Our group's automation team fits out ring stores for tyres and wire coils at its own plants, and people still move the stacks by forklift.
We need an unmanned overhead crane with an automated gripper. We build 12 a year, one for each hall.

1. **Load.** Stacks weigh up to 500 kg, stand up to 1.1 m high and have bores of 400 to 600 mm. Touch them only in the bore and under the inner rim, because they stand close together.
2. **Pick-up.** Stacks stand on open-centred stands 200 mm high, up to 50 mm out of place. The crane must find the bore itself. It carries a stack with its underside at least 2.5 m above the floor.
3. **Area and pace.** Cover 27 m along the hall and 12 m across. Speeds are 1 m/s along, 0.5 m/s across and 0.25 m/s in lift, for 25 moves an hour over 10 m on average.
4. **Hall.** The rail lines are 16 m apart. Each side has seven corbels at 5.724 m centres, with tops 4.35 m above the floor, and each bears 50 kN. Roof steel starts at 9 m. Away from the runways, only the gripper and what lowers it may hang below 4.5 m.
5. **Stiffness.** The bridge sags at most 16 mm under the loaded trolley.
6. **Safety.** Loss of power must neither drop nor release a stack. Stops may not depend on the controller. Landing on a rim must do no damage. Each crane is tested at 125% load.
7. **Supply and surroundings.** 400 V three-phase, fused at 32 A; indoors, dry, dusty, up to 35 °C.
8. **Making.** This is a middle-priced machine. We are steel fabricators with a machine shop. Our laser takes plates up to 6 m, and the site crew lifts at most 3 t at once.

**Design reasoning**

## What the stacks and the hall ask

The smallest bore decides the accuracy. Folded toes measure 350 mm over their tips and 360 mm over their corners, so a 400 mm bore leaves 20 mm a side.

The hoist lifts 500 kg of stack, about 275 kg of gripper, 130 kg of column and half of a 90 kg middle stage: 950 kg × 9.81 = 9.3 kN. The loaded trolley weighs about 1.8 t and the crane 7.3 t without its runway.

The worst side load on the column is a snag with the gripper down. Bridge and trolley only creep then, with at most 1.4 kN.

## Four choices

| Choice | Taken | Weighed | Why it loses |
|---|---|---|---|
| Guiding the load | telescopic column, hung on ropes | ropes alone | at 0.3 m/s², a 3 m hang swings 3 × 0.3 / 9.81 = 92 mm; the bore gives 20 |
| | | one-piece column | with the same guide length its top rises to 9.1 m; the roof is at 9 m |
| Bridge | two girders, column between | one girder | the same section sags 22 mm, and a column beside it adds about 5 kNm of twist |
| Holding the stack | toes under the rim | friction in the bore | 4.9 kN / 0.3 = 16 kN of pressure, lost when a jaw slackens |
| Moving the jaws | straight-line linkages | jaws hinged at the top | 150 mm of swing on 1.3 m tilts each toe by 6.6° |

## Bridge and runway

Each girder is a welded box, 250 × 380 mm, with 15 mm flanges and 10 mm webs; I is 3.3 × 10⁸ mm⁴. The drum sits 300 mm off centre, so I put 10 kN on the nearer girder. It sags 10,000 × 16,000³ / (48 × 210,000 × 3.3 × 10⁸) = 12 mm. Flanges come in three plates and webs in four, all under 6 m, with staggered splices. The webs are cut to give 18 mm of camber.

With the trolley at one end, a bridge wheel carries about 23 kN. Side rollers guide the near carriage only, so the span may stray. Six beams a side meet over the corbels.

## Column

Two square stages, 156 and 116 mm, slide in a 200 mm tube. Bronze pads in two rings 500 mm apart run on milled faces, shimmed to 0.1 mm. With the column down, this play lets the toes move 0.2/500 × (3.8 + 5.5 m) = 4 mm; the guide rods add about 1 mm. A 5 mm rope carries the middle stage at half speed.

A snag at full depth turns the trolley with 1.4 kN × 5.4 m = 7.6 kNm. The empty trolley resists with only 12.8 kN × 0.46 m = 5.9 kNm, so four hooks reach under the girders' top flanges.

The gripper hangs in a collar and may ride up 150 mm on two 50 mm rods. When it lands on a rim, a sensor sees it rise and the hoist stops.

## Gripper

A screw moves a rod inside the post. Through eight linkages, 49 mm of rod travel spreads each jaw by 150 mm and keeps it upright. A jaw's pins move level, so the stack's weight does no work on the rod. The Tr30 × 6 screw passes only 36% of its work, so it locks itself. The toes reach about 22 mm under the rim.

## Drives

| Axis | Needed | Available | From |
|---|---|---|---|
| Bridge | 7.8 t × 0.3 + 1% rolling = 3.1 kN | 4.1 kN | two 2.2 kW, 19:1, 250 mm wheels |
| Trolley | 1.8 t × 0.3 + 1% rolling = 0.72 kN | 1.39 kN | 0.75 kW, 24:1, 160 mm wheels |
| Lift | 9.3 kN, or 930 Nm at the drum | 14.5 kN | 4 kW, 60:1, 200 mm drum |
| Jaws | friction and centring | 8.7 kN at 23 Nm | 0.75 kW, 5:1 |

Two 8 mm ropes break at 47 kN each. A wedge socket passes about 80% of that, so one alone still holds the load 0.8 × 47 / 9.3 = 4 times over. At the lower stop, three turns stay on the drum.

## Materials and processes

At 12 cranes a year nothing pays for dies. Most flat parts come off the laser, and fits are machined after welding where welding would spoil them.

| Pieces | Material | Process |
|---|---|---|
| Girders, runway, carriages | S355 | laser-cut, welded |
| Wheels | ductile iron | sand-cast with 3° draft, turned, broached |
| Wheel axles, drum shaft | 42CrMo4 | turned, keyways milled |
| Column stages | S355 seamless tube | sawn, four ways milled |
| Guide pads | phosphor bronze | sawn, grooved |
| Drum shell, hubs | S355 | turned; hubs faced and bored after welding |
| Post, jaws | S235, zinc-plated | laser-cut flat with their slots or outline, folded |
| Links | S355, zinc-plated | laser-cut, reamed |
| Toes | 42CrMo4 | laser-cut, hardened, plated, baked |
| Cabinets, covers | S235 | laser-cut, folded where needed |

Gearmotors, bearings, ropes, lead screw, buffers, cable chains and all electrical units are bought.

## Cables and stops

A conductor line on one runway feeds the bridge. Cables lie in ducts on one girder and reach the trolley through a chain in a trough, so no loops hang. A standing chain follows the column.

Stop buttons, limits and load limiter go to a safety relay, not through the controller. It opens two contactors in series and drops every brake. Two lasers keep the bridge square, and a camera beside the gripper finds the bore.

## Assembly and service

Bolt up the runway, then set down carriages, girders, cabinets and trolley. Girder seats are reamed for dowels beforehand, with the bridge squared in the shop. The gripper is built on a bench and hung last, before the covers close its drive box. Pads can be greased from outside, and a hand hole in the middle stage admits a new stage rope.

## Check against the brief

| Target | Verdict |
|---|---|
| 500 kg, 1.1 m stacks, 400 to 600 mm bores | room met: 1.3 m over the toes, which measure 360 mm folded and 650 mm open; strength and grip on soft rims to be tested |
| Stands 200 mm high | met: toe tops go down to 135 mm |
| Finding a stack 50 mm out of place | to be tested |
| Carry at 2.5 m | met: 3.0 m |
| 27 × 12 m | met: 30 × 13.5 m |
| Speeds | met at 1,450 rpm: 1.0, 0.51 and 0.25 m/s |
| 25 moves an hour | not fully shown: with slow zones at both ends of the lift, about 115 s each, or 130 s if all 10 m run across the hall, of 144 s; the trolley's own slow zones add up to 7 s, so the camera's time must be measured before release |
| Corbels, 50 kN | met: about 39 kN |
| Roof 9 m; 4.5 m clear below | met: 8.1 m and 5.0 m |
| Sag 16 mm | met: 12 mm |
| Power loss, stops, landing | provided for; to be tested |
| 125% load | drive has 14.5 kN for 10.5; to be tested |
| 32 A supply | met: the five motors' rated currents add up to 21 A |
| Dust and 35 °C | filtered cabinets; to be tested |
| 6 m plates, 3 t lifts | met: 5.7 m; heaviest girder about 2.6 t |
| Middle price | not costed; bought units and shop hours must be priced before release |

Weak spots still open: the trolley's driven axle grips with an estimated 760 N and must pass about 670 N of the 720 to the rail, so a greasy rail could make it slip; its ramp must come down, or the second axle be driven too. Bridge and trolley can't travel fast with the column down. Laser-cut edges stay square, where paint is thin; they must be broken before painting, which isn't in the model yet.

design.py (build123d, millimetres) builds the pieces and their assembly, and ends with product, the parts list, where each made piece names the folder of its shop programs. Its other words: bodies: what moves as one, the first standing still; joins: how the copies of a body hold; joints: a tree, each at 0 in the pose drawn; stops: copies that meet at the end of a range; loops: pins that close a linkage; couples: gears, screws, belts and cables; cables: drawn only; order: each copy with the way it comes from, and how far; show: about six seconds of the product at work; stands: false if it is held, hung or bolted down; mounted: what a wall, door or bench holds; carries: the load of its use; yearly: how many are made in a year; spec: the ratings, loads, sizes and flows of such a product; drives: what moves each axis; tools: tool points with their payload; tolerances: datums, sizes and fits that matter, by piece. Part 1 of 6:

FILE: design.py
"""Unmanned double-girder overhead crane with a telescopic column and a four-jaw bore gripper: 500 kg, 16 m span."""

from functools import cache
from itertools import pairwise
from math import cos, degrees, radians, sin, sqrt, tan

from build123d import *


X, Y, Z = Vector(1, 0, 0), Vector(0, 1, 0), Vector(0, 0, 1)
BOTH = (-1, 1)
CUT = Mode.SUBTRACT
STANDING = (Align.CENTER, Align.CENTER, Align.MIN)
HANGING = (Align.CENTER, Align.CENTER, Align.MAX)

# ---- Standards
PITCH = {5: 0.8, 6: 1, 8: 1.25, 10: 1.5, 12: 1.75, 16: 2, 20: 2.5}  # ISO 261
CLEAR = {5: 5.5, 6: 6.6, 8: 9, 10: 11, 12: 13.5, 16: 17.5, 20: 22}  # ISO 273
SUNK_HEAD = 2.24  # ISO 10642, times the thread
KEY = {19: (6, 6, 3.5), 30: (8, 7, 4), 40: (12, 8, 5), 45: (14, 9, 5.5)}  # DIN 6885: width, height, depth in the shaft
KEY_ROOM, STUB_KEY_L = 0.3, {30: 70, 40: 70, 45: 140}  # a gearbox's key, by its bore: under 100 MPa on the flank at rated load
CIRCLIP = {16: (15.2, 1), 20: (19, 1.2), 30: (28.6, 1.5), 40: (37.5, 1.75), 45: (42.5, 1.75)}  # DIN 471: groove, thickness
CLINCH_D, RIVET_NUT_D = 6.4, 7  # the holes for M5 self-clinching nuts and rivet nuts
LOCK_WASHER_T, EARTH_LUG_T = 3.4, 1  # DIN 25201 M20, DIN 46234
TIGHT, PRESS, SLIP, RUN, EASY = 0.045, 0.02, 0.03, 0.05, 0.12  # on the diameter

PAYLOAD = 500
BRIDGE_RANGE = (-29000, 1000)
TROLLEY_RANGE = (-1750, 11750)
LIFT_RANGE = (-2950, 100)  # from stop to stop; it works from -2900 to 0
OVER_TOES, OVER_TOES_FOLDED, OVER_TOES_OPEN = 430, 350, 650
LANDING = 150  # the gripper rides up when it lands on a rim

# ---- Girders
SPAN, NEAR_Y = 16000, -3000
MID_Y = NEAR_Y + SPAN / 2
GAUGE = 1060
GIRDER_L, GIRDER_W, GIRDER_H, GIRDER_Z = SPAN + 200, 250, 380, 2070
FLANGE_T, WEB_T, WEB_INSET = 15, 10, 8
FLANGE_PLATES, WEB_PLATES = 3, 4  # plates under 6 m, butt-welded with staggered splices
FLANGE_YS, WEB_YS = ([MID_Y + (k - (n - 1) / 2) * GIRDER_L / n for k in range(n)] for n in (FLANGE_PLATES, WEB_PLATES))
HOOK_LIP = 25  # the top flange's outer overhang
GIRDER_TOP = GIRDER_Z + GIRDER_H
WEB_H, WEB_GAP = GIRDER_H - 2 * FLANGE_T, GIRDER_W - 2 * (WEB_INSET + WEB_T)
DIAPHRAGMS, DIAPHRAGM_PITCH, DIAPHRAGM_T, DIAPHRAGM_SHORT = 12, 1450, 6, 40  # they stop short of the tension flange
CAMBER = 18  # for 13 of sag under the girder's weight, and half of the loaded trolley's 10
WEB_TAPER = 4 * CAMBER * WEB_H / (GIRDER_L * WEB_PLATES)  # each end of a web plate leans in by this, so that the butted plates arch
TRACK_W, TRACK_H, TRACK_L = 40, 30, 4970
TRACK_Z = GIRDER_TOP + TRACK_H
SEAT_L, SEAT_W, SEAT_T, PAD_T = 500, 160, 20, 25
SEAT_BOLTS = [(s * x, t * 45) for s in BOTH for x in (160, 215) for t in BOTH]
SEAT_DOWELS, SEAT_DOWEL_D = [(-188, 0), (188, 0)], 16

# ---- Brackets, ducts and chain trough on the right girder
BAY, BAYS, FIRST_BAY_Y = 1500, 10, -2125
BRACKETS_IN_BAY = (245, 1305)
BRACKET_YS = [FIRST_BAY_Y + k * BAY + y for k in range(BAYS) for y in BRACKETS_IN_BAY]
BRACKET_X, BRACKET_L, BRACKET_LEG, BRACKET_T = 270, 825, 50, 5
BRACKET_GAUGE, BRACKET_BOLTS = 30, 164  # heel to the holes; bolt to bolt
TRAY_T = 3
DUCT_W, DUCT_H, DUCT_L, DUCT_XS = 120, 50, 2 * BAY, (335, 725)
DUCT_LEAD = BAY - BRACKETS_IN_BAY[1] + BRACKET_LEG / 2  # the ducts meet over a bracket
TROUGH_W, TROUGH_H, TROUGH_LIP, TROUGH_X = 154, 330, 110, 1018
JUNCTION_IN_BAY, JUNCTION_UP, JUNCTION_BAYS = 375, 70, (4, 6)
CHAIN, LIFT_CHAIN = (140, 44), (60, 34)  # outer width and height
CHAIN_R, CHAIN_PITCH, CHAIN_TAB, CHAIN_SCREWS = 100, 56, 40, 30
CHAIN_END_L = CHAIN_TAB + 3 * CHAIN_PITCH
CHAIN_IN_BAY, CHAIN_BEND_Y = 975, 6750  # the fixed end and the bend
TROUGH_L, GLIDE_W, GLIDE_T, FEED_UP, FEED_WAYS = BAY - 4, 15, 6, 25, (770, 720, 670, 620, 570)

# ---- Runway
RUNWAY_Z = TRACK_Z - 700
RUNWAY_X = sum(BRIDGE_RANGE) / 2
RAIL_W, RAIL_H, RAIL_L = 50, 50, 5645  # its fillet welds, 6 high, stay 7 under the side rollers
BEAMS, BEAM_L, BEAM_W, BEAM_H, BEAM_FLANGE, BEAM_WEB, BEAM_END_T = 6, 5700, 200, 400, 12, 8, 12
BEAM_PITCH, SPLICE_BOLTS, CONDUCTOR_WAY = BEAM_L + 2 * BEAM_END_T, [(-55, 130), (55, 130)], (16, -66, 42)
CORBEL_BOLTS = [(s * (BEAM_L / 2 - 50), t * 65) for s in BOTH for t in BOTH]
HANGER_XS, HANGER_SCREW = (-1900, 0, 1900), 53
HANGER_SLOT, HANGER_SCREW_L, HANGER_WASHER = 20, 35, (24, 2)  # the washer is ISO 10673 type L
CONDUCTOR_YS, CONDUCTOR_FLOOR = (-45, -23, -1, 21), 34
CONDUCTOR_DOWN = RAIL_H + BEAM_H / 2
STOP_W, STOP_WALL, STOP_H = 120, 8, 370
STRIKER_W, STRIKER_T = 140, 50  # the side rollers pass under it, 11 short of the post when the buffer is crushed by 75 %
REFLECTOR, REFLECTOR_SCREWS = (200, 200, 3), [(-30, -70), (30, -70)]  # the distance lasers' targets, centred on the top edge of a stop
BRIDGE_BUFFER, TROLLEY_BUFFER, BUFFER_UP = (125, 190), (100, 100), 140  # diameter, length
SLOW_DOWN, FINAL_LIMIT = 2000, 50  # switching points before each end of travel; the bridge brakes from 1 m/s in 1670
MAGNET_PAD, MAGNET_PAD_Y, MAGNET_OUT = (40, 100, 8), 82, 22  # its size; from the runway's middle; from the trolley's cheek

# ---- Wheel blocks, shared by bridge, trolley and drum
AXLE_D, AXLE_END, AXLE_KEY_L = 45, 7, 70
BEARING, SHEAVE_BEARING = (AXLE_D, 85, 28), (AXLE_D, 85, 23)  # BS2-2209-2RS and 4209-2RS, sealed and greased for life
CHEEK_OUT, CHEEK_T = 80, 10
HOUSING_D, HOUSING_T, SPIGOT_D, SPIGOT_L, HOUSING_BORE = 152, 18, 100, 18, 76
HOUSING_SCREWS = [(45 * s, 45 * t) for s in BOTH for t in BOTH]
BEARING_OUT = BEARING[2] - SPIGOT_L  # the bearing's outer face, from the cheek's
HUB_D, HUB_BORE, CAP_T = 62, AXLE_D + RUN, 5  # a keyed hub slides over its axle's bearing seat
END_FLOAT = 0.5  # behind each outer ring, since the cheeks are welded
BRIDGE_WHEEL, TROLLEY_WHEEL = (250, 282, 65, 95), (160, 190, 50, 80)  # tread, flange, between flanges, width
WHEEL_BOSS, WHEEL_STEP, WHEEL_WEB, WHEEL_RIM, DRAFT = 76, 6, 26, 16, 3
GEAR_OUT, GEAR_PLAY, ARM_L, ARM_T, BOSS_D = 90, 0.5, 150, 10, 50
TORQUE_ARM_T, ARM_EYE_D, ARM_BUSH, ARM_BUSH_IN, ARM_SLEEVE = 20, 84, (30, 60, 40), 1, (38, 2)  # the bush's inner sleeve stands out at both ends
BOSS_L, ARM_PIN_L = GEAR_OUT - ARM_BUSH_IN - ARM_BUSH[2] - ARM_SLEEVE[1], ARM_BUSH[2] + 2 * ARM_SLEEVE[1]
ROLLER_D, ROLLER_W, ROLLER_FACE, ROLLER_STUD, ROLLER_STUD_L, ROLLER_THREAD_L = 80, 35, (53, 1), 30, 63, 32  # KR 80
ROLLER_PLAY, ROLLER_PLATE_T, ROLLER_SPACER_T = 1, 15, 10
ROLLER_NECK, ROLLER_TIP = ROLLER_SPACER_T + ROLLER_FACE[1], ROLLER_STUD_L - ROLLER_SPACER_T

# ---- Gearmotors: half the case's height, its width, motor diameter and length, output diameter, ratio
BRIDGE_DRIVE = (105, 180, 176, 240, 40, 19)
TROLLEY_DRIVE = (75, 150, 146, 230, 30, 24)
HOIST_DRIVE = (125, 220, 216, 280, 45, 60)
JAW_DRIVE = (65, 80, 146, 160, 19, 5)
GEAR_NECK, GEAR_WALL, MOTOR_SHAFT, BRAKE_L, ENCODER_D, ENCODER_L, COWL_L, TERMINAL_H = 25, 15, 24, 50, 58, 40, 125, 36

# ---- End carriages
WHEELBASE, CARRIAGE_L, CARRIAGE_W, CARRIAGE_T = 3000, 3380, 180, 12
CARRIAGE_LOW, CARRIAGE_TOP = 30, GIRDER_Z - SEAT_T - PAD_T - RUNWAY_Z
CARRIAGE_WEB_H = CARRIAGE_TOP - CARRIAGE_LOW - 2 * CARRIAGE_T
CARRIAGE_END_W, CARRIAGE_END_T, CARRIAGE_END_LOW = 210, 15, 10
ROLLER_OUT, LASER_X, COLLECTOR_X = 46, 1650, 200
COLLECTOR_Y, COLLECTOR_SCREWS, LIMIT_Y, LIMIT_DOWN = 145, (-45, 21), 133, 120
CABINET_X, CABINET_W, CABINET_D, CABINET_H, CABINET_LIP = 1070, 500, 250, 960, 35
SHEET_T, FOOT_W, FOOT_H, FOOT_WALL, FOOT_X = 2, 50, 100, 8, 225
CABINET_SCREWS = [(s * FOOT_X, t * 70) for s in BOTH for t in BOTH]
DOOR_SCREW_IN, GASKET_W, GASKET_T, DOOR_GAP = 14, 10, 5, 3.5  # the rivet nuts' heads leave the foam squeezed by 30 %
LIP_SCREWS = [(DOOR_SCREW_IN - CABINET_W / 2, z) for z in (DOOR_SCREW_IN, CABINET_H / 2, CABINET_H - DOOR_SCREW_IN)]
DOOR_SCREWS = LIP_SCREWS + [(0, DOOR_SCREW_IN), (0, CABINET_H - DOOR_SCREW_IN)]
DOOR_LIP, DOOR_PLAY = 20, 2
HINGE_D, HINGE_L, HINGE_PIN, HINGE_LEAF, HINGE_ZS = 12, 60, (6, 20), (20, 3), (180, 780)
VENT, VENT_ZS, BUTTON_AT, BUTTON_D = 125, (120, 840), (50, 360), 22
PANEL_W, PANEL_H, PANEL_Y, PANEL_Z = 440, 820, -100, 60
DIN_L, DIN_SCREWS, DIN_ZS = 400, 370, (190, 410)
INVERTER_XS, INVERTER_Z = {"near bridge": 175, "jaws": 100, "trolley": 25, "hoist": -75, "far bridge": -175}, 680
ENTRY_Y, ENTRY_XS, ENTRY_SCREWS, ROOF_WAY = 20, [21 * (k - 7.5) for k in range(16)], 370, (-228, -40)
MOTOR_ENTRIES, EARTH_ENTRY = dict(zip(INVERTER_XS, (13, 11, 8, 4, 0))), 6  # each resistor lead takes the hole after its motor's
PANEL_EARTH, DOOR_EARTH, CARRIAGE_EARTH = (-195, 30), (185, 150), (CABINET_X + ENTRY_XS[EARTH_ENTRY], -60)

# ---- Electrical units, each with two M5 ears: width, length between the ears, height
EAR, EAR_T, GROMMET_D = 8, 3, 18
JUNCTION_BOX, READER, LIMIT_SWITCH, MAGNET, LASER = (130, 260, 110), (100, 110, 120), (36, 110, 30), (24, 60, 12), (60, 60, 60)
BIG_INVERTER, SMALL_INVERTER, RESISTOR, ROOF_BASE = (120, 230, 170), (70, 230, 150), (120, 400, 130), (60, 180, 20)
RESISTOR_FEET, RESISTOR_TERMINALS = 40, (25, 140)  # the air gap under the case; how far the terminal box stands out, and its length
LAMP, PLUG, CAMERA = (40, 100, 24), (84, 100, 46), (110, 220, 80)
GLANDS, GLAND_L = [(y, z) for z in (30, 78) for y in range(-105, 106, 30)], 20

# ---- Trolley
TROLLEY_BASE, CHEEK_L, CHEEK_LOW, CHEEK_TOP, TROLLEY_END_T = 920, 1200, -10, 270, 12
CROSS_Y, CROSS_W, CROSS_WALL, CROSS_L = 350, 100, 10, 1260
DECK_Z = TRACK_Z + CHEEK_TOP + CROSS_W
SHELF_W, SHELF_L, SHELF_LOW, ROLLER_Y = 140, 580, -4, 215
ROLLER_IN = GIRDER_W / 2 + ROLLER_PLAY + ROLLER_D / 2 - CHEEK_OUT
READER_Y, READER_UP, LIMIT_UP = 330, 100, 62
HOOK_SCREWS, HOOK_PLAY, HOOK_SETTING = [(-30, 40), (30, 40)], 1.5, 4
HOOK_DOWELS, HOOK_DOWEL_D = [(-55, 40), (55, 40)], 16  # reamed through once the hook is set: 95 MPa of shear under 11 kN on the lip
COUPLED_L, COUPLING_D, COUPLING_L, COUPLING_GAP, COUPLING_KEY_L, COUPLING_SCREWS = 245, 75, 130, 4, 50, 70
CROSS_SHAFT_L = GAUGE - 2 * (COUPLED_L + COUPLING_GAP)
COUPLING_KEY_IN = 31
TOW_Z, TOW_T, TOW_FOOT_L = GIRDER_Z + TRAY_T + 2 * CHAIN_R + CHAIN[1], 10, 70
TOW_SCREWS, TOW_EARTH = (545, 605), (990, -40)
TROLLEY_BOX_AT = (790, DECK_Z - 25)

# ---- Telescopic column
PLATE_Z, PLATE_T = 2185, 25
PLATE_FRONT, PLATE_BACK = -110, 145
PLATE_OUTLINE = [(-360, -187), (-150, -187), (-150, PLATE_FRONT), (245, PLATE_FRONT), (245, PLATE_BACK), (-150, PLATE_BACK), (-150, 175), (-360, 175)]
INNER_W, MIDDLE_W, OUTER_W, TUBE_WALL, WAY_STOCK = 116, 156, 200, 10, 2  # seamless tube EN 10210; the two stages are milled from 120 and 160
WAY_GAP = (OUTER_W - MIDDLE_W) / 2 - TUBE_WALL
INNER_Z, MIDDLE_Z, OUTER_Z = PLATE_Z + 2 * PLATE_T, PLATE_Z + PLATE_T + LIFT_RANGE[1] / 2, 2560
INNER_TOP, MIDDLE_TOP = 4400, 4700
OUTER_TOP = MIDDLE_TOP + LIFT_RANGE[1] / 2
WEAR_W, WEAR_H, WEAR_T, WEAR_UPS = 80, 80, 11, (60, 560)  # two rings of pads over each mouth, which run on milled faces only
WEAR_SCREWS, WEAR_GRIP = [(-25, -15), (25, -15)], 7  # the wall that is left from a screw's head inward
GREASE_AT, GREASE_GROOVE, NIPPLE_D, NIPPLE_L, ROPE_WAY = (20, 20), (64, 4, 1.5), 6, 6, (8, 8)
SHIM_T = 0.9  # picked for each seat, so that its pad has 0.1 of play
TOP_SWITCH_AT, TOP_SWITCH_GAP = (-56, MIDDLE_TOP + 10), 2.5  # it trips 80 of lift before the stop; from full speed the hoist stands in 55
STOP_BAR, STOP_NOTCH, STOP_PLUG_D, STOP_PLUG_L, STOP_PLUG_UP = (70, 25, 10), 5, 30, 15, 620
STOP_SEAT = STOP_BAR[1] / 2 - STOP_NOTCH + STOP_PLUG_D / 2  # from the plug's middle to that of the bar that rests on it
STOP_BAR_UP = STOP_PLUG_UP + STOP_SEAT - LIFT_RANGE[0] / 2  # over the lower end of the tube round it
FOOT_SCREWS, HANGER_WAY = [(38 * s, 38 * t) for s in BOTH for t in BOTH], 72
SYNC_D, SYNC_ROPE, SYNC_W, SYNC_Z, SYNC_X = 100, 5, 24, 2425, 113  # the reeving that carries the middle stage
SYNC_ANGLE, SYNC_SCREWS, SYNC_WINDOW, SYNC_HAND_HOLE, SYNC_LUG_Z, SYNC_END_Z = (60, 6, 140), (40, 55), 90, 36, 2700, MIDDLE_Z + STOP_BAR_UP
SYNC_KEEPER_D, SYNC_KEEPER_L, SYNC_KEEPER_R = 8, 40, 58  # 1 under the rim, so that a slack rope stays in its groove
DECK_T, MAST_BOLTS = 15, [(145 * s, 22 * t) for s in BOTH for t in BOTH]
MAST_CAP_T, MAST_CAP_SCREWS = 20, (130, 40)

# ---- Hoist
ROPE_D, DRUM_D, ROPE_Y = 8, 200, 140
SHEAVE_X, SHEAVE_Z, SHEAVE_W, SHEAVE_CHEEK_Y = DRUM_D / 2, OUTER_TOP + 110, 38, 75
SHEAVE_SPACER_D, SHEAVE_SPACER_L = 60, ROPE_Y - SHEAVE_BEARING[2] / 2 - SHEAVE_CHEEK_Y - DECK_T - END_FLOAT
BORE_CLIP = (88.5, 3)  # DIN 472 for 85: groove, thickness
DRUM_X, DRUM_UP, DRUM_L, DRUM_BORE = SHEAVE_X + DRUM_D, 160, 440, 170
DRUM_Z = DECK_Z + DECK_T + DRUM_UP
GROOVE_PITCH, GROOVE_TURNS, GROOVE_FROM, GROOVE_DEPTH, GROOVE_TIP, GROOVE_ANGLE, RUN_OUT = 10, 10, 107, 3, 3.8, 80, 16
WOUND_TURNS = 8
DRUM_FLANGE_D, DRUM_HUB_D, DRUM_HUB_L = 280, 90, 90
PEDESTAL_OUT = 275
DRUM_KEY_AT = PEDESTAL_OUT - SPIGOT_L - DRUM_HUB_L / 2
HOIST_BOLTS = [(x, s * CROSS_Y) for x in (-85, 165) for s in BOTH]
CLAMP, CLAMP_R, CLAMP_ROPE, CLAMP_SCREWS = (60, 32, 16), 120, -9, [(-18, 6), (18, 6)]
CLAMP_GROOVE = (ROPE_D + 0.5, ROPE_D - 1)  # squeezes the rope by 1
ENCODER_SHAFT, ENCODER_GAP, ENCODER_SPRING_T, CAM_BOX = 12, 8, 0.4, (84, 56, 50)
ANCHOR_X, ANCHOR_T, ANCHOR_UP, ANCHOR_SCREWS, LOAD_PIN_D = 95, 12, 170, (-25, 10, 45), 20
ROPE_FORK_W, ROPE_FORK_L, SOCKET_W, SOCKET_L, PIN_KEEPER = 34, 48, 24, 100, 36
ADJUSTER_THREAD, ADJUSTER_L, ADJUSTER_NUT_H, ADJUSTER_STUB, ADJUSTER_IN = 16, 75, 8, 46, 27  # DIN 1479: 20 each way, set until both load pins read the same
KEEPER_X, KEEPER_UP = SHEAVE_X - 40, 107  # 3 over the sheaves' rims, so that a slack rope stays in its groove

# ---- Floating mount
GUIDE_X, GUIDE_YS, GUIDE_D, GUIDE_L = -250, (-120, 100), 50, 1200
GUIDE_BUSH, WIPER_L = (GUIDE_D, 60, 40), 7
GUIDE_LEAD = (0.5, 3)  # the cone that leads a rod through its wipers
GUIDE_SINK, GUIDE_FLATS, SLEEVE_SINK = 3, (46, 20, 22), 1  # the milled seats' depth; across flats, width, height; the spot face
HANGER_D, HANGER_DOWEL, HANGER_DOWEL_D = GUIDE_D - 1, (17.5, 0), 6  # it clears its bush, so that only the two rods guide
SLEEVE_D, SLEEVE_L, SLEEVE_FLANGE_D, SLEEVE_FLANGE_T = 80, 260, 116, 13
SLEEVE_SCREWS = [(35 * s, 35 * t) for s in BOTH for t in BOTH]
RISER_Y, RISER_WAY, YOKE_T = sum(GUIDE_YS) / 2, (54, 34, 14), 15  # the cables' way between the rods
HEAD_Z, HEAD_T = 1920, 20
HEAD_OUTLINE = [(-355, -212), (-110, -212), (-90, -154), (158, -154), (158, 154), (-355, 154)]
COLLAR_D, COLLAR_H, COLLAR_RECESS = 170, PLATE_Z - HEAD_Z - HEAD_T - LANDING, 30
COLLAR_SINK_D, COLLAR_SINK = 136, 18
GUIDE_Z = HEAD_Z + HEAD_T - GUIDE_SINK
HANGER_L = PLATE_Z - COLLAR_RECESS - GUIDE_Z
LANDING_SENSOR_AT = (113, 52)
CHAIN_GUIDE, CHAIN_GUIDE_Y, CHAIN_GUIDE_UP = (80, 45, 6, 1800), -355, 150

# ---- Drive box
BOX_W, BOX_D, FLOOR_Z, FLOOR_T = 320, 300, 1385, 15
BOX_Z = FLOOR_Z + FLOOR_T
BOX_H = HEAD_Z - BOX_Z
UPRIGHT_W, UPRIGHT_D, UPRIGHT_X = 40, 25, 106
UPRIGHTS = [(s * UPRIGHT_X, t * (BOX_D - UPRIGHT_D) / 2) for s in BOTH for t in BOTH]
COVER_H, COVER_XS, CORNER_LEG, COVER_SCREW_ZS, SIDE_SCREW_ZS = BOX_H - 2, (SHEET_T - BOX_W / 2, 116), 66, (170, 478), (60, 455)
LAMP_UP, CAMERA_AT, LENS_Y = 250, (70, 300), 85
SENSOR_WAY, BOX_EARTH = (-110, -66), (-105, 20)
THRUST_BEARING, THRUST_D, THRUST_SPIGOT, THRUST_BORE, THRUST_CAP_T = (25, 52, 15), 100, 64, 44, 8  # ISO 15: 7205
THRUST_SPIGOT_L = FLOOR_T + 10  # through the floor, so that it centres the post on the lead screw
THRUST_SCREWS = [(30 * s, 30 * t) for s in BOTH for t in BOTH]
PILLARS, PILLAR_D, PILLAR_H, MOTOR_PLATE_T = [(85 * s, 85 * t) for s in BOTH for t in BOTH], 25, 118, 12
MOTOR_FLANGE, MOTOR_CIRCLE, MOTOR_SPIGOT = 200, 165, 130  # IEC 60072 FF165
MOTOR_Z = BOX_Z + PILLAR_H + MOTOR_PLATE_T
LEAD_D, LEAD, NUT_D, NUT_FLANGE_D, NUT_FLANGE_T, NUT_CIRCLE = 30, 6, 38, 74, 14, 58  # Tr30x6 DIN 103
CLUTCH_UP, CLUTCH_L, CLUTCH_KEYS, CLUTCH_KEY_L = 52, 66, (66, 104), 20

# ---- Gripper: each jaw rides on two Scott Russell linkages, so it moves level and stays upright
JAW_TURN, JAWS = 45, 4
POST_W, POST_T, POST_Z, POST_FLANGE_W, POST_FLANGE_T, POST_FLANGE_CIRCLE = 120, 5, 150, 220, 15, 250
POST_TOP = FLOOR_Z - POST_FLANGE_T
JAW_L, JAW_W, JAW_D, JAW_T, JAW_PIN_IN = 1300, 90, 42, 5, 25
TOE_OUT, TOE_W, TOE_T = 25, 100, 15
RIB, RIB_Y = (35, 16, 110), 16
PIVOT_R, PIVOT_ZS = 85, (185, 760)
LINK_L, LINK_W, LINK_T, SHORT_LINK_T, LINK_GAP = 380, 36, 15, 10, 17
PIN_D, PIN_HEAD, PIN_PLAY, LINK_BUSH = 16, (22, 3), 0.3, (16, 22, 16)
FORK_W, FORK_THROAT, LUG_TAB = LINK_GAP + 2 * SHORT_LINK_T, 30, 30
SPACER_L = (JAW_W - 2 * JAW_T - LINK_GAP) / 2
HUB_W, HUB_H, HUB_ZS, HUB_SCREW_Y, HUB_SCREWS = POST_W - 2 * POST_T, 66, (210, 692, 793), -38, 46
HUB_PLAY = 1  # a hub is screwed into the front half's corner and clears the rear half
ROD_D, ROD_Z, ROD_TOP, ROD_BUSH, HUB_WAY = 30, 213, 1200, (30, 38, 30), 32
SPIDER_W, SPIDER_H, CROSS_PIN_D, CROSS_PIN_UP = 70, 60, 8, 18
CUP_Z, CUP_L, CUP_D = 1165, 135, 50
JAW_SWITCH_ZS, JAW_SWITCH_GAP = (1230, 1305), 1.5  # each sees an edge of the steel nut cup just before the hard stop


def reach(over_toes):
    """How far a jaw's pins stand out from the post's pivots."""
    return over_toes / 2 - TOE_OUT - JAW_PIN_IN - PIVOT_R


def rise(over_toes):
    """How far the sliding pins stand over the post's pivots."""
    return sqrt(LINK_L**2 - reach(over_toes) ** 2)


REACH, RISE = reach(OVER_TOES), rise(OVER_TOES)
ROD_RANGE = (rise(OVER_TOES_OPEN) - RISE, rise(OVER_TOES_FOLDED) - RISE)


# ======== Features and sketches that many pieces share


def disc(d, z0, z1, mode=Mode.ADD):
    with Locations((0, 0, z0)):
        Cylinder(d / 2, z1 - z0, align=STANDING, mode=mode)


def block(x0, x1, y0, y1, z0, z1, mode=Mode.ADD):
    with Locations((x0, y0, z0)):
        Box(x1 - x0, y1 - y0, z1 - z0, align=Align.MIN, mode=mode)


def holes(d, places, depth=None):
    with Locations(*places):
        Hole(d / 2, depth)


def seats(d, places, top):
    """Reamed through holes with a lead-in at the face z = top."""
    with Locations(*[(x, y, top) for x, y in places]):
        CounterSinkHole(d / 2, d / 2 + 0.5, counter_sink_angle=90)


def sunk_holes(thread, places, depth, sink=0):
    with Locations(*places):
        CounterSinkHole(CLEAR[thread] / 2, SUNK_HEAD * thread / 2 + sink, depth, 90)


def blind_holes(d, depth, places):
    with Locations(*places):
        Cylinder(d / 2, depth, align=HANGING, mode=CUT)
        with Locations((0, 0, -depth)):
            Cone(0, d / 2, 0.3 * d, align=HANGING, mode=CUT)


def blind_threads(thread, depth, places):
    with Locations(*places):
        Cylinder(thread / 2, depth, align=HANGING, mode=CUT)
    blind_holes(thread - PITCH[thread], depth + 3 * PITCH[thread], places)


def key_seat(d, z, length):
    """A round-ended keyway on a shaft's +x side."""
    width, height, depth = KEY[d]
    with BuildSketch(Plane.YZ.offset(d / 2 - depth)) as slot:
        with Locations((0, z)):
            SlotOverall(length, width, rotation=90)
    extrude(slot.sketch, height, mode=CUT)


def keyway_top(d):
    return d / 2 + KEY[d][1] - KEY[d][2] + KEY_ROOM


def keyway(d, z0, z1):
    block(0, keyway_top(d), -KEY[d][0] / 2, KEY[d][0] / 2, z0, z1, CUT)


def clip_groove(d, z, way=1):
    """A circlip's groove, from the face z that the clip holds."""
    root, width = CIRCLIP[d][0] / 2, way * (CIRCLIP[d][1] + 0.1)
    revolve(half_section((root, z), (d, z), (d, z + width), (root, z + width)), Axis.Z, mode=CUT)


def outline(points, radius=0, plane=Plane.XY):
    with BuildSketch(plane) as sketch:
        with BuildLine():
            Polyline(*points, close=True)
        make_face()
        if radius:
            fillet(sketch.vertices(), radius)
    return sketch.sketch


def half_section(*corners):
    """The section of a turned piece through (r, z), or (r, z, chamfer)."""
    points = []
    for k, corner in enumerate(corners):
        here = Vector(corner[:2])
        beside = (corners[k - 1], corners[(k + 1) % len(corners)])
        points += [here + (Vector(n[:2]) - here).normalized() * corner[2] for n in beside] if len(corner) > 2 else [here]
    return outline(points, plane=Plane.XZ)


def ring_section(bore, d, z0, z1, edge=0.5):
    return half_section((bore / 2, z0, edge), (d / 2, z0, edge), (d / 2, z1, edge), (bore / 2, z1, edge))


def hollow_section(w, h, wall):
    """Square or oblong structural tube."""
    with BuildSketch() as sketch:
        RectangleRounded(w, h, 2 * wall)
        RectangleRounded(w - 2 * wall, h - 2 * wall, wall, mode=CUT)
    return sketch.sketch


def angle_section(leg, wall):
    return outline([(0, 0), (leg, 0), (leg, wall), (wall, wall), (wall, leg), (0, leg)])


def folded_section(points, t):
    """Sheet whose outside runs anticlockwise through the points, with square bends of inside radius t."""
    outer = [Vector(p) for p in points]
    inward = [Z.cross(b - a).normalized() * t for a, b in zip(outer, outer[1:])]
    inner = [p + a + b for p, a, b in zip(outer, [Vector()] + inward, inward + [Vector()])]
    with BuildSketch() as sketch:
        Polygon(*outer, *reversed(inner), align=None)
        for corners, radius in ((outer, 2 * t), (inner, t)):
            fillet([v for v in sketch.vertices() if any((Vector(v) - p).length < 0.01 for p in corners[1:-1])], radius)
    return sketch.sketch


def at(x=0, y=0, z=0, up=Z, along=None):
    """The place whose z axis is up and whose x axis is along."""
    return Plane((x, y, z), x_dir=along if along is not None else Y if abs(up.X) > 0.9 else X, z_dir=up).location


def ears(unit, place=Location()):
    """The places of an electrical unit's two screws."""
    return [place * Pos(0, s * (unit[1] / 2 + EAR), EAR_T) for s in BOTH]


def tube_faces(width, z):
    """A place on each of a square tube's four faces, with y upward."""
    return [Rot(0, 0, 90 * k) * at(width / 2, 0, z, X) for k in range(4)]


def square_screws(circle, turn=0):
    return [Rot(0, 0, turn + 90 * k) * Pos(circle / 2, 0) for k in range(4)]


def pad_seats(width, mouth=0):
    return [face for up in WEAR_UPS for face in tube_faces(width, mouth + up)]


def wear_screws(faces):
    return [face * Pos(*screw) for face in faces for screw in WEAR_SCREWS]


# ======== Runway


@cache
def make_runway_flange():
    with BuildPart() as piece:
        Box(BEAM_L, BEAM_W, BEAM_FLANGE, align=STANDING)
        holes(CLEAR[20], CORBEL_BOLTS)
    return piece.part


@cache
def make_runway_web():
    with BuildPart() as piece:
        Box(BEAM_L, BEAM_H - 2 * BEAM_FLANGE, BEAM_WEB, align=STANDING)
        holes(8, [(x, HANGER_SCREW) for x in HANGER_XS])
    return piece.part


@cache
def make_runway_end_plate():  # the bearing stiffener over the corbel, notched for the conductor line: 55 MPa under 4.3 kN of side force
    (inner, low, high), x, y = CONDUCTOR_WAY, BEAM_W / 2, BEAM_H / 2 - 4
    with BuildPart() as piece:
        extrude(outline([(-x, -y), (x, -y), (x, low), (inner, low), (inner, high), (x, high), (x, y), (-x, y)], 8), BEAM_END_T)
        holes(CLEAR[16], SPLICE_BOLTS)
    return piece.part


@cache
def make_runway_rail():
    with BuildPart() as piece:
        Box(RAIL_W, RAIL_H, RAIL_L)
    return piece.part


REFLECTOR_SEAT = at(-STOP_W / 2, 0, STOP_H, -X, -Y)


@cache
def make_end_stop():
    with BuildPart() as piece:
        extrude(hollow_section(STOP_W, STOP_W, STOP_WALL), STOP_H)
        holes(5, [REFLECTOR_SEAT * Pos(*screw) for screw in REFLECTOR_SCREWS], 2 * STOP_WALL)
    return piece.part


@cache
def make_buffer_striker():
    with BuildPart() as piece:
        Box(STRIKER_W, STRIKER_W, STRIKER_T, align=STANDING)
    return piece.part


@cache
def make_magnet_pad():
    with BuildPart() as piece:
        Box(*MAGNET_PAD, align=STANDING)
        holes(5, ears(MAGNET))
    return piece.part


# ======== Wheel blocks


def housing_seat(x, y, thickness):
    seats(SPIGOT_D, [(x, y)], thickness)  # E8, bored in line after welding, and drawn at its nominal size
    holes(10, [(x + u, y + v) for u, v in HOUSING_SCREWS])


WHEEL_HUB = CHEEK_OUT - SPIGOT_L


def wheel_envelope(tread, flange, between, width):
    side = [(HUB_BORE / 2, WHEEL_HUB, 1), (HUB_D / 2, WHEEL_HUB, 0.5), (HUB_D / 2, WHEEL_HUB - WHEEL_STEP), (WHEEL_BOSS / 2 + 2, WHEEL_HUB - WHEEL_STEP),
            (tread / 2 - WHEEL_RIM - 2, width / 2), (flange / 2, width / 2, 2), (flange / 2, between / 2 + 3), (tread / 2, between / 2)]
    with BuildPart() as piece:
        revolve(half_section(*side, *[(r, -z, *edge) for r, z, *edge in reversed(side)]), Axis.Z)
    return piece.part


def wheel_pockets(tread, width):
    """The cast hollows on both sides of a wheel's web."""
    lean, levels = tan(radians(DRAFT)), (WHEEL_WEB / 2, CHEEK_OUT)
    corners = [(WHEEL_BOSS / 2 + (WHEEL_HUB - WHEEL_STEP - z) * lean, z) for z in levels[::-1]] + [(tread / 2 - WHEEL_RIM - (width / 2 - z) * lean, z) for z in levels]
    for s in BOTH:
        revolve(outline([(r, s * z) for r, z in corners], 9, Plane.XZ), Axis.Z, mode=CUT)


def wheel(tread, flange, between, width):
    with BuildPart() as piece:
        add(wheel_envelope(tread, flange, between, width))
        wheel_pockets(tread, width)
        keyway(AXLE_D, -WHEEL_HUB, WHEEL_HUB)
    return piece.part


@cache
def make_bridge_wheel():
    return wheel(*BRIDGE_WHEEL)


@cache
def make_trolley_wheel():
    return wheel(*TROLLEY_WHEEL)


def shaft_end(face, way, drive=None, length=None):
    """The corners of a shaft beyond the bearing in the cheek at face: plain, longer for a coupling, or with a drive's stub."""
    clip, r = face + BEARING_OUT, (AXLE_D - SLIP) / 2
    corners = [((AXLE_D + PRESS) / 2, clip + 1), (r, clip + 1)]
    end = length or clip + AXLE_END
    if drive:
        end = face + GEAR_OUT + drive[1] + AXLE_END
        if drive[4] < AXLE_D:
            corners += [(r, face + GEAR_OUT, 0.5), ((drive[4] - SLIP) / 2, face + GEAR_OUT)]
    return [(r, way * z, *edge) for r, z, *edge in corners + [(corners[-1][0], end, 1), (0, end)]][::way]


def stub_cuts(face, drive):
    key_seat(drive[4], face + GEAR_OUT + drive[1] / 2, STUB_KEY_L[drive[4]])
    clip_groove(drive[4], face + GEAR_OUT + drive[1])
    if drive[4] == AXLE_D:  # a stub without a shoulder holds its gearbox between two circlips
        clip_groove(AXLE_D, face + GEAR_OUT - GEAR_PLAY, -1)


def axle(drive=None, coupled=None):
    with BuildPart() as piece:
        revolve(half_section(*shaft_end(CHEEK_OUT, -1, length=coupled), *shaft_end(CHEEK_OUT, 1, drive)), Axis.Z)
        for s in BOTH:
            clip_groove(AXLE_D, s * (CHEEK_OUT + BEARING_OUT), s)
        key_seat(AXLE_D, 0, AXLE_KEY_L)
        if drive:
            stub_cuts(CHEEK_OUT, drive)
        if coupled:
            key_seat(AXLE_D, COUPLING_KEY_IN - coupled, COUPLING_KEY_L)
    return piece.part


@cache
def make_idle_axle():
    return axle()


@cache
def make_bridge_drive_axle():
    return axle(BRIDGE_DRIVE)


@cache
def make_trolley_drive_axle():
    return axle(TROLLEY_DRIVE, COUPLED_L)


@cache
def make_coupled_axle():
    return axle(coupled=COUPLED_L)


@cache
def make_bearing_housing():
    seat, floor = BEARING[1] / 2, BEARING_OUT + END_FLOAT
    with BuildPart() as piece:
        revolve(half_section((seat, -SPIGOT_L, 1), ((SPIGOT_D - SLIP) / 2, -SPIGOT_L, 1), ((SPIGOT_D - SLIP) / 2, 0), (HOUSING_D / 2, 0, 0.5),
                             (HOUSING_D / 2, HOUSING_T, 1), (HOUSING_BORE / 2, HOUSING_T, 1), (HOUSING_BORE / 2, floor), (seat, floor)), Axis.Z)
        holes(CLEAR[10], HOUSING_SCREWS)
    return piece.part


@cache
def make_bearing_cap():
    with BuildPart() as piece:
        disc(HOUSING_D - 2, 0, CAP_T)
        holes(CLEAR[10], HOUSING_SCREWS)
    return piece.part


@cache
def make_torque_arm():
    with BuildPart() as piece:
        with BuildSketch() as plate:
            with BuildLine():
                eye = CenterArc((ARM_L, 0), ARM_EYE_D / 2, -75, 150)
                Polyline(eye @ 1, (65, 65), (-65, 65), (-65, -65), (65, -65), eye @ 0)
            make_face()
            fillet(plate.vertices().sort_by(Axis.X)[:4], 18)
        extrude(amount=TORQUE_ARM_T)
        holes(AXLE_D + 25, [(0, 0)])
        holes(CLEAR[12], HOUSING_SCREWS)
        seats(ARM_BUSH[1], [(ARM_L, 0)], TORQUE_ARM_T)
    return piece.part


@cache
def make_torque_boss():  # its pin bears the torque arm's rubber bush: 120 MPa at the hoist's peak
    r, end = (ARM_BUSH[0] - EASY) / 2, BOSS_L + ARM_PIN_L + AXLE_END
    with BuildPart() as piece:
        revolve(half_section((0, 0), (BOSS_D / 2, 0), (BOSS_D / 2, BOSS_L, 1), (r, BOSS_L), (r, end, 1), (0, end)), Axis.Z)
        clip_groove(ARM_BUSH[0], BOSS_L + ARM_PIN_L)
    return piece.part


# ======== End carriages and cabinets


@cache
def make_carriage_web():
    with BuildPart() as piece:
        block(-CARRIAGE_L / 2, CARRIAGE_L / 2, CARRIAGE_LOW + CARRIAGE_T, CARRIAGE_TOP - CARRIAGE_T, 0, CHEEK_T)
        for s in BOTH:
            housing_seat(s * WHEELBASE / 2, BRIDGE_WHEEL[0] / 2, CHEEK_T)
    return piece.part


RESISTOR_SEAT = at(along=Y)  # between the girders, in the open air


@cache
def make_carriage_top():
    with BuildPart() as piece:
        with BuildSketch():
            Rectangle(CARRIAGE_L, CARRIAGE_W)
            with GridLocations(WHEELBASE, 0, 2, 1):
                RectangleRounded(220, 110, 12, mode=CUT)  # the wheels stand through
        extrude(amount=CARRIAGE_T)
        holes(5, [*ears(LASER, Pos(LASER_X, 0)), *ears(RESISTOR, RESISTOR_SEAT), CARRIAGE_EARTH])
    return piece.part


@cache
def make_carriage_bottom():
    with BuildPart() as piece:
        Box(WHEELBASE - BRIDGE_WHEEL[1] - 50, CARRIAGE_W, CARRIAGE_T, align=STANDING)
    return piece.part


def diaphragm(width, height):
    with BuildPart() as piece:
        with BuildSketch() as plate:
            Rectangle(width, height)
            chamfer(plate.vertices(), 15)  # clears the long seams
            Circle(width / 4, mode=CUT)
        extrude(amount=DIAPHRAGM_T)
    return piece.part


@cache
def make_carriage_diaphragm():
    return diaphragm(2 * (CHEEK_OUT - CHEEK_T), CARRIAGE_WEB_H)


@cache
def make_carriage_end():
    with BuildPart() as piece:
        block(-CARRIAGE_END_W / 2, CARRIAGE_END_W / 2, CARRIAGE_END_LOW, CARRIAGE_TOP + 10, 0, CARRIAGE_END_T)
        fillet(piece.edges().filter_by(Axis.Z).group_by(Axis.Y)[-1], 10)
        holes(12, [(0, BUFFER_UP)])
    return piece.part


RAIL_ROLLERS = [(ROLLER_OUT, s * (RAIL_W / 2 + ROLLER_PLAY + ROLLER_D / 2)) for s in BOTH]


@cache
def make_roller_plate():
    with BuildPart() as piece:
        block(0, ROLLER_OUT + ROLLER_D / 2, -CARRIAGE_END_W / 2, CARRIAGE_END_W / 2, 0, ROLLER_PLATE_T)
        fillet(piece.edges().filter_by(Axis.Z).group_by(Axis.X)[-1], 25)
        seats(ROLLER_STUD, RAIL_ROLLERS, ROLLER_PLATE_T)
    return piece.part


@cache
def make_roller_spacer():
    with BuildPart() as piece:
        disc(ROLLER_FACE[0], 0, ROLLER_SPACER_T)
        holes(ROLLER_STUD + 0.5, [(0, 0)])
    return piece.part


def hanging_arm(down):
    inner, outer, low = COLLECTOR_Y - 30, COLLECTOR_Y + 30, -down - 80
    with BuildPart() as piece:
        extrude(outline([(CHEEK_OUT, 60), (inner, 60), (inner, low), (outer, low), (outer, 120), (CHEEK_OUT, 200)]), ARM_T)
        holes(5, ears(LIMIT_SWITCH, Pos(LIMIT_Y, -LIMIT_DOWN)))
    return piece.part


@cache
def make_collector_arm():
    with BuildPart() as piece:
        add(hanging_arm(CONDUCTOR_DOWN))
        holes(8, [(COLLECTOR_Y, z - CONDUCTOR_DOWN) for z in COLLECTOR_SCREWS])
    return piece.part


@cache
def make_switch_arm():
    return hanging_arm(LIMIT_DOWN)


@cache
def make_cabinet_foot():
    with BuildPart() as piece:
        extrude(hollow_section(FOOT_W, FOOT_H, FOOT_WALL), CABINET_D / 2, both=True)
        holes(8, [at(0, FOOT_H / 2, y, Y) for _, y in CABINET_SCREWS[:2]], 10)
    return piece.part


CABINET_FOLD = [(CABINET_LIP - CABINET_W / 2, CABINET_D / 2), (-CABINET_W / 2, CABINET_D / 2), (-CABINET_W / 2, -CABINET_D / 2),
                (CABINET_W / 2, -CABINET_D / 2), (CABINET_W / 2, CABINET_D / 2), (CABINET_W / 2 - CABINET_LIP, CABINET_D / 2)]
DOOR_X, DOOR_Y = CABINET_W / 2 + DOOR_PLAY + SHEET_T, CABINET_D / 2 + DOOR_GAP + SHEET_T
DOOR_FOLD = [(DOOR_X, DOOR_Y - DOOR_LIP), (DOOR_X, DOOR_Y), (-DOOR_X, DOOR_Y), (-DOOR_X, DOOR_Y - DOOR_LIP)]
HINGES = [Pos(DOOR_X + HINGE_LEAF[1], DOOR_Y - DOOR_LIP - HINGE_D / 2 - 1, z) for z in HINGE_ZS]  # behind the door's lip, so that it swings clear
PANEL_FOLD = [(PANEL_W / 2, SHEET_T - CABINET_D / 2), (PANEL_W / 2, PANEL_Y), (-PANEL_W / 2, PANEL_Y), (-PANEL_W / 2, SHEET_T - CABINET_D / 2)]
VENTS = [at(s * CABINET_W / 2, 0, z, s * X) for s, z in zip(BOTH, VENT_ZS)]
BUTTON = at(CABINET_W / 2, *BUTTON_AT, X)
DOOR_STUD = at(DOOR_EARTH[0], DOOR_Y, DOOR_EARTH[1], -Y, -Z)


@cache
def make_cabinet_shell():
    with BuildPart() as piece:
        extrude(folded_section(CABINET_FOLD, SHEET_T), CABINET_H)
        holes(RIVET_NUT_D, [at(x, CABINET_D / 2, z, Y) for x, z in LIP_SCREWS], 5)
        with Locations(*VENTS):
            Box(VENT, VENT, 10, mode=CUT)
        holes(BUTTON_D + 0.5, [BUTTON], 5)  # IEC 60947-5-1
    return piece.part


@cache
def make_cabinet_sill():
    with BuildPart() as piece:
        block(CABINET_LIP - CABINET_W / 2, CABINET_W / 2 - CABINET_LIP, 0, CABINET_LIP, 0, SHEET_T)
        holes(RIVET_NUT_D, [(0, DOOR_SCREW_IN)])
    return piece.part


@cache
def make_cabinet_door():
    with BuildPart() as piece:
        extrude(folded_section(DOOR_FOLD, SHEET_T), CABINET_H)
        holes(5, [DOOR_STUD])
        holes(CLEAR[5], [at(x, DOOR_Y, z, Y) for x, z in DOOR_SCREWS])
    return piece.part


@cache
def make_cabinet_floor():
    with BuildPart() as piece:
        with BuildSketch():
            RectangleRounded(CABINET_W, CABINET_D, 2 * SHEET_T)
            with Locations((0, ENTRY_Y)):
                RectangleRounded(ENTRY_SCREWS - 30, 30, 5, mode=CUT)
        extrude(amount=TRAY_T)
        holes(CLEAR[8], CABINET_SCREWS)
        holes(CLINCH_D, [(s * ENTRY_SCREWS / 2, ENTRY_Y) for s in BOTH])
    return piece.part


@cache
def make_cabinet_roof():
    with BuildPart() as piece:
        with BuildSketch():
            RectangleRounded(CABINET_W, CABINET_D, 2 * SHEET_T)
            with Locations(ROOF_WAY):
                Circle(GROMMET_D / 2, mode=CUT)
        extrude(amount=TRAY_T)
        holes(CLINCH_D, ears(ROOF_BASE))
    return piece.part


def on_panel(x, z):
    return at(x, PANEL_Y, z, Y, -X)


PANEL_NUTS = [*[on_panel(s * DIN_SCREWS / 2, z) for z in DIN_ZS for s in BOTH], on_panel(*PANEL_EARTH)]
INVERTER_NUTS = [ear * Pos(0, 0, -EAR_T) for x in INVERTER_XS.values() for ear in ears(BIG_INVERTER, on_panel(x, INVERTER_Z))]


@cache
def make_mounting_panel():
    with BuildPart() as piece:
        extrude(folded_section(PANEL_FOLD, TRAY_T), PANEL_H)
        holes(CLINCH_D, PANEL_NUTS + INVERTER_NUTS)
    return piece.part


# ======== Girders, brackets, ducts and trough


@cache
def make_bottom_flange():
    with BuildPart() as piece:
        Box(GIRDER_L / FLANGE_PLATES, GIRDER_W, FLANGE_T, align=STANDING)
    return piece.part


def bracket_flange(middle):
    along = [y - BRACKET_GAUGE - middle for y in BRACKET_YS]
    with BuildPart() as piece:
        add(make_bottom_flange())
        holes(12, [(x, s * BRACKET_BOLTS / 2) for x in along if abs(x) < GIRDER_L / FLANGE_PLATES / 2 for s in BOTH])
    return piece.part


@cache
def make_near_bracket_flange():
    return bracket_flange(FLANGE_YS[0])


@cache
def make_middle_bracket_flange():
    return bracket_flange(FLANGE_YS[1])


@cache
def make_far_bracket_flange():
    return bracket_flange(FLANGE_YS[2])


@cache
def make_top_flange():
    with BuildPart() as piece:
        Box(GIRDER_L / FLANGE_PLATES, GIRDER_W + HOOK_LIP, FLANGE_T, align=STANDING)
    return piece.part


@cache
def make_girder_web():
    x, y = GIRDER_L / WEB_PLATES / 2, WEB_H / 2
    with BuildPart() as piece:
        extrude(outline([(WEB_TAPER - x, -y), (x - WEB_TAPER, -y), (x, y), (-x, y)]), WEB_T)
    return piece.part


@cache
def make_girder_diaphragm():
    return diaphragm(WEB_GAP, WEB_H - DIAPHRAGM_SHORT)


@cache
def make_girder_cap():
    with BuildPart() as piece:
        with BuildSketch():
            RectangleRounded(GIRDER_W, GIRDER_H - FLANGE_T, 5)
            Circle(5, mode=CUT)  # vent
        extrude(amount=DIAPHRAGM_T)
    return piece.part


def joint_plate(thickness, bolt_hole):
    with BuildPart() as piece:
        with BuildSketch():
            RectangleRounded(SEAT_L, SEAT_W, 10)
        extrude(amount=thickness)
        holes(bolt_hole, SEAT_BOLTS)
        seats(SEAT_DOWEL_D, SEAT_DOWELS, thickness)
    return piece.part


@cache
def make_girder_seat():
    return joint_plate(SEAT_T, CLEAR[20])


@cache
def make_carriage_pad():
    return joint_plate(PAD_T, 20)


@cache
def make_trolley_rail():
    with BuildPart() as piece:
        Box(TRACK_W, TRACK_H, TRACK_L)
    return piece.part


@cache
def make_cross_bracket():
    def on_leg(xs):
        return [at(BRACKET_GAUGE, 0, x - BRACKET_X, -Y) for x in xs]

    with BuildPart() as piece:
        extrude(angle_section(BRACKET_LEG, BRACKET_T), BRACKET_L)
        holes(CLEAR[12], on_leg([(GAUGE + s * BRACKET_BOLTS) / 2 for s in BOTH]))
        holes(5, on_leg([*DUCT_XS, TROUGH_X]))
    return piece.part


DUCT_FOLD = [(-DUCT_W / 2, DUCT_H), (-DUCT_W / 2, 0), (DUCT_W / 2, 0), (DUCT_W / 2, DUCT_H)]
TROUGH_FOLD = [(-TROUGH_W / 2, TROUGH_H), (-TROUGH_W / 2, 0), (TROUGH_W / 2, 0), (TROUGH_W / 2, TROUGH_LIP)]
TROUGH_SCREWS = [y - BRACKET_GAUGE for y in BRACKETS_IN_BAY]
DUCT_SCREWS = [DUCT_LEAD + TROUGH_SCREWS[0] + k * BAY for k in range(DUCT_L // BAY)]
JUNCTION_SEAT = at(TROUGH_W / 2, JUNCTION_UP, JUNCTION_IN_BAY, X)
FEED_HOLES = [at(TROUGH_W / 2, FEED_UP, z, X) for z in FEED_WAYS]
CHAIN_ANCHORS = [at(s * CHAIN_SCREWS / 2, 0, CHAIN_IN_BAY + CHAIN_TAB / 2, -Y) for s in BOTH]

@cache
def make_cable_duct():
    with BuildPart() as piece:
        extrude(folded_section(DUCT_FOLD, TRAY_T), DUCT_L - 1)
        holes(CLEAR[5], [at(0, 0, z, -Y) for z in DUCT_SCREWS])
    return piece.part


@cache
def make_chain_trough():
    with BuildPart() as piece:
        extrude(folded_section(TROUGH_FOLD, TRAY_T), TROUGH_L)
        holes(CLEAR[5], [at(0, TRAY_T, z, Y) for z in TROUGH_SCREWS], 10)
    return piece.part


@cache
def make_junction_trough():
    with BuildPart() as piece:
        add(make_chain_trough())
        holes(5, ears(JUNCTION_BOX, JUNCTION_SEAT), 10)  # for studs that lie flush where the chain glides
    return piece.part


@cache
def make_anchor_trough():
    with BuildPart() as piece:
        add(make_junction_trough())
        holes(CLEAR[6], CHAIN_ANCHORS)  # for the chain's fixed end
        holes(GROMMET_D, FEED_HOLES, 10)
    return piece.part


def glide_rail(length):
    with BuildPart() as piece:
        Box(GLIDE_W, GLIDE_T, length, align=STANDING)
    return piece.part


@cache
def make_glide_rail():  # bears the chain's upper run where there is no lower one
    return glide_rail(TROUGH_L)


@cache
def make_short_glide_rail():
    return glide_rail(CHAIN_IN_BAY)


# ======== Trolley


@cache
def make_trolley_cheek():
    with BuildPart() as piece:
        block(-CHEEK_L / 2, CHEEK_L / 2, CHEEK_LOW, CHEEK_TOP, 0, CHEEK_T)
        for s in BOTH:
            housing_seat(s * TROLLEY_BASE / 2, TROLLEY_WHEEL[0] / 2, CHEEK_T)
        holes(5, ears(READER, Pos(-READER_Y, READER_UP)) + ears(LIMIT_SWITCH, Pos(-READER_Y, LIMIT_UP)))
    return piece.part


@cache
def make_trolley_end():
    with BuildPart() as piece:
        block(-CARRIAGE_W / 2, CARRIAGE_W / 2, CARRIAGE_END_LOW, CHEEK_TOP, 0, TROLLEY_END_T)
        fillet(piece.edges().filter_by(Axis.Z), 6)
        holes(12, [(0, BUFFER_UP), *HOOK_SCREWS])
        holes(HOOK_DOWEL_D, HOOK_DOWELS)
    return piece.part


@cache
def make_cross_beam():
    with BuildPart() as piece:
        extrude(hollow_section(CROSS_W, CROSS_W, CROSS_WALL), CROSS_L / 2, both=True)
        holes(10, [at(y, CROSS_W / 2, x, Y) for x, y in MAST_BOLTS + [(DRUM_X + x, 0) for x, _ in HOIST_BOLTS[::2]]], 2 * CROSS_WALL)
        holes(10, [at(CROSS_W / 2, 0, x, X) for x in TOW_SCREWS], 2 * CROSS_WALL)
    return piece.part


def girder_rollers(lip):
    return [(ROLLER_IN + lip, s * ROLLER_Y) for s in BOTH]


def roller_shelf(lip):
    with BuildPart() as piece:
        block(0, SHELF_W + lip, -SHELF_L / 2, SHELF_L / 2, 0, ROLLER_PLATE_T)
        fillet(piece.edges().filter_by(Axis.Z).group_by(Axis.X)[-1], 15)
        seats(ROLLER_STUD, girder_rollers(lip), ROLLER_PLATE_T)
    return piece.part


@cache
def make_roller_shelf():
    return roller_shelf(0)


@cache
def make_outer_roller_shelf():
    return roller_shelf(HOOK_LIP)


@cache
def make_anti_lift_hook():
    edge, under = GIRDER_W / 2 + HOOK_LIP, -TRACK_H - FLANGE_T - HOOK_PLAY
    with BuildPart() as piece:
        extrude(outline([(-82, 12), (edge + 8, 12), (edge + 8, under), (edge - 24, under), (edge - 24, under - 32), (edge + 45, under - 32),
                         (edge + 45, 70), (-82, 70)], 6), TROLLEY_END_T)
        with BuildSketch():
            with Locations(*HOOK_SCREWS):
                SlotCenterToCenter(HOOK_SETTING, CLEAR[12], rotation=90)
        extrude(amount=TROLLEY_END_T, mode=CUT)
        holes(HOOK_DOWEL_D, HOOK_DOWELS)
    return piece.part


@cache
def make_cross_shaft():
    r, end = (AXLE_D - SLIP) / 2, CROSS_SHAFT_L / 2
    with BuildPart() as piece:
        revolve(half_section((0, -end), (r, -end, 1), (r, end, 1), (0, end)), Axis.Z)
        for s in BOTH:
            key_seat(AXLE_D, s * (end - COUPLING_KEY_IN), COUPLING_KEY_L)
    return piece.part


@cache
def make_sleeve_coupling():
    with BuildPart() as piece:
        revolve(ring_section(AXLE_D, COUPLING_D, -COUPLING_L / 2, COUPLING_L / 2, 1), Axis.Z)
        keyway(AXLE_D, -COUPLING_L / 2, COUPLING_L / 2)
        holes(8, [at(0, COUPLING_D / 2, s * COUPLING_SCREWS / 2, Y) for s in BOTH], COUPLING_D / 2)
    return piece.part


@cache
def make_tow_arm():
    root, top, low = CROSS_L / 2 - 110, -10, TOW_Z + TOW_T - DECK_Z
    with BuildPart() as piece:
        extrude(outline([(root, top), (root, top - 64), (TROUGH_X - 70, top - 64), (TROUGH_X - 30, top - 104), (TROUGH_X - 30, low),
                         (TROUGH_X + 30, low), (TROUGH_X + 30, top)]), TOW_T)
        holes(CLEAR[10], [(x, -CROSS_W / 2) for x in TOW_SCREWS])
        holes(5, [*ears(JUNCTION_BOX, at(TROLLEY_BOX_AT[0], TROLLEY_BOX_AT[1] - DECK_Z, 0, Z, Y)), TOW_EARTH])
    return piece.part


@cache
def make_tow_foot():
    with BuildPart() as piece:
        block(-45, 45, CHAIN_TAB - TOW_FOOT_L, CHAIN_TAB, 0, TOW_T)
        fillet(piece.edges().filter_by(Axis.Z), 6)
        holes(6, [(s * CHAIN_SCREWS / 2, CHAIN_TAB / 2) for s in BOTH])
    return piece.part


@cache
def make_chain_guide():
    width, depth, wall, length = CHAIN_GUIDE
    with BuildPart() as piece:
        block(-width / 2, width / 2, 0, depth, 0, length)
        block(wall - width / 2, width / 2 - wall, wall, depth, 0, length, CUT)
        holes(6, [at(s * CHAIN_SCREWS / 2, 0, CHAIN_GUIDE_UP + CHAIN_TAB / 2, -Y) for s in BOTH])
    return piece.part


# ======== Telescopic column


def stage_section(width):
    """A stage's tube with its four milled ways."""
    with BuildSketch() as sketch:
        add(hollow_section(width + 2 * WAY_STOCK, width + 2 * WAY_STOCK, TUBE_WALL))
        Rectangle(width, width, mode=Mode.INTERSECT)
    return sketch.sketch
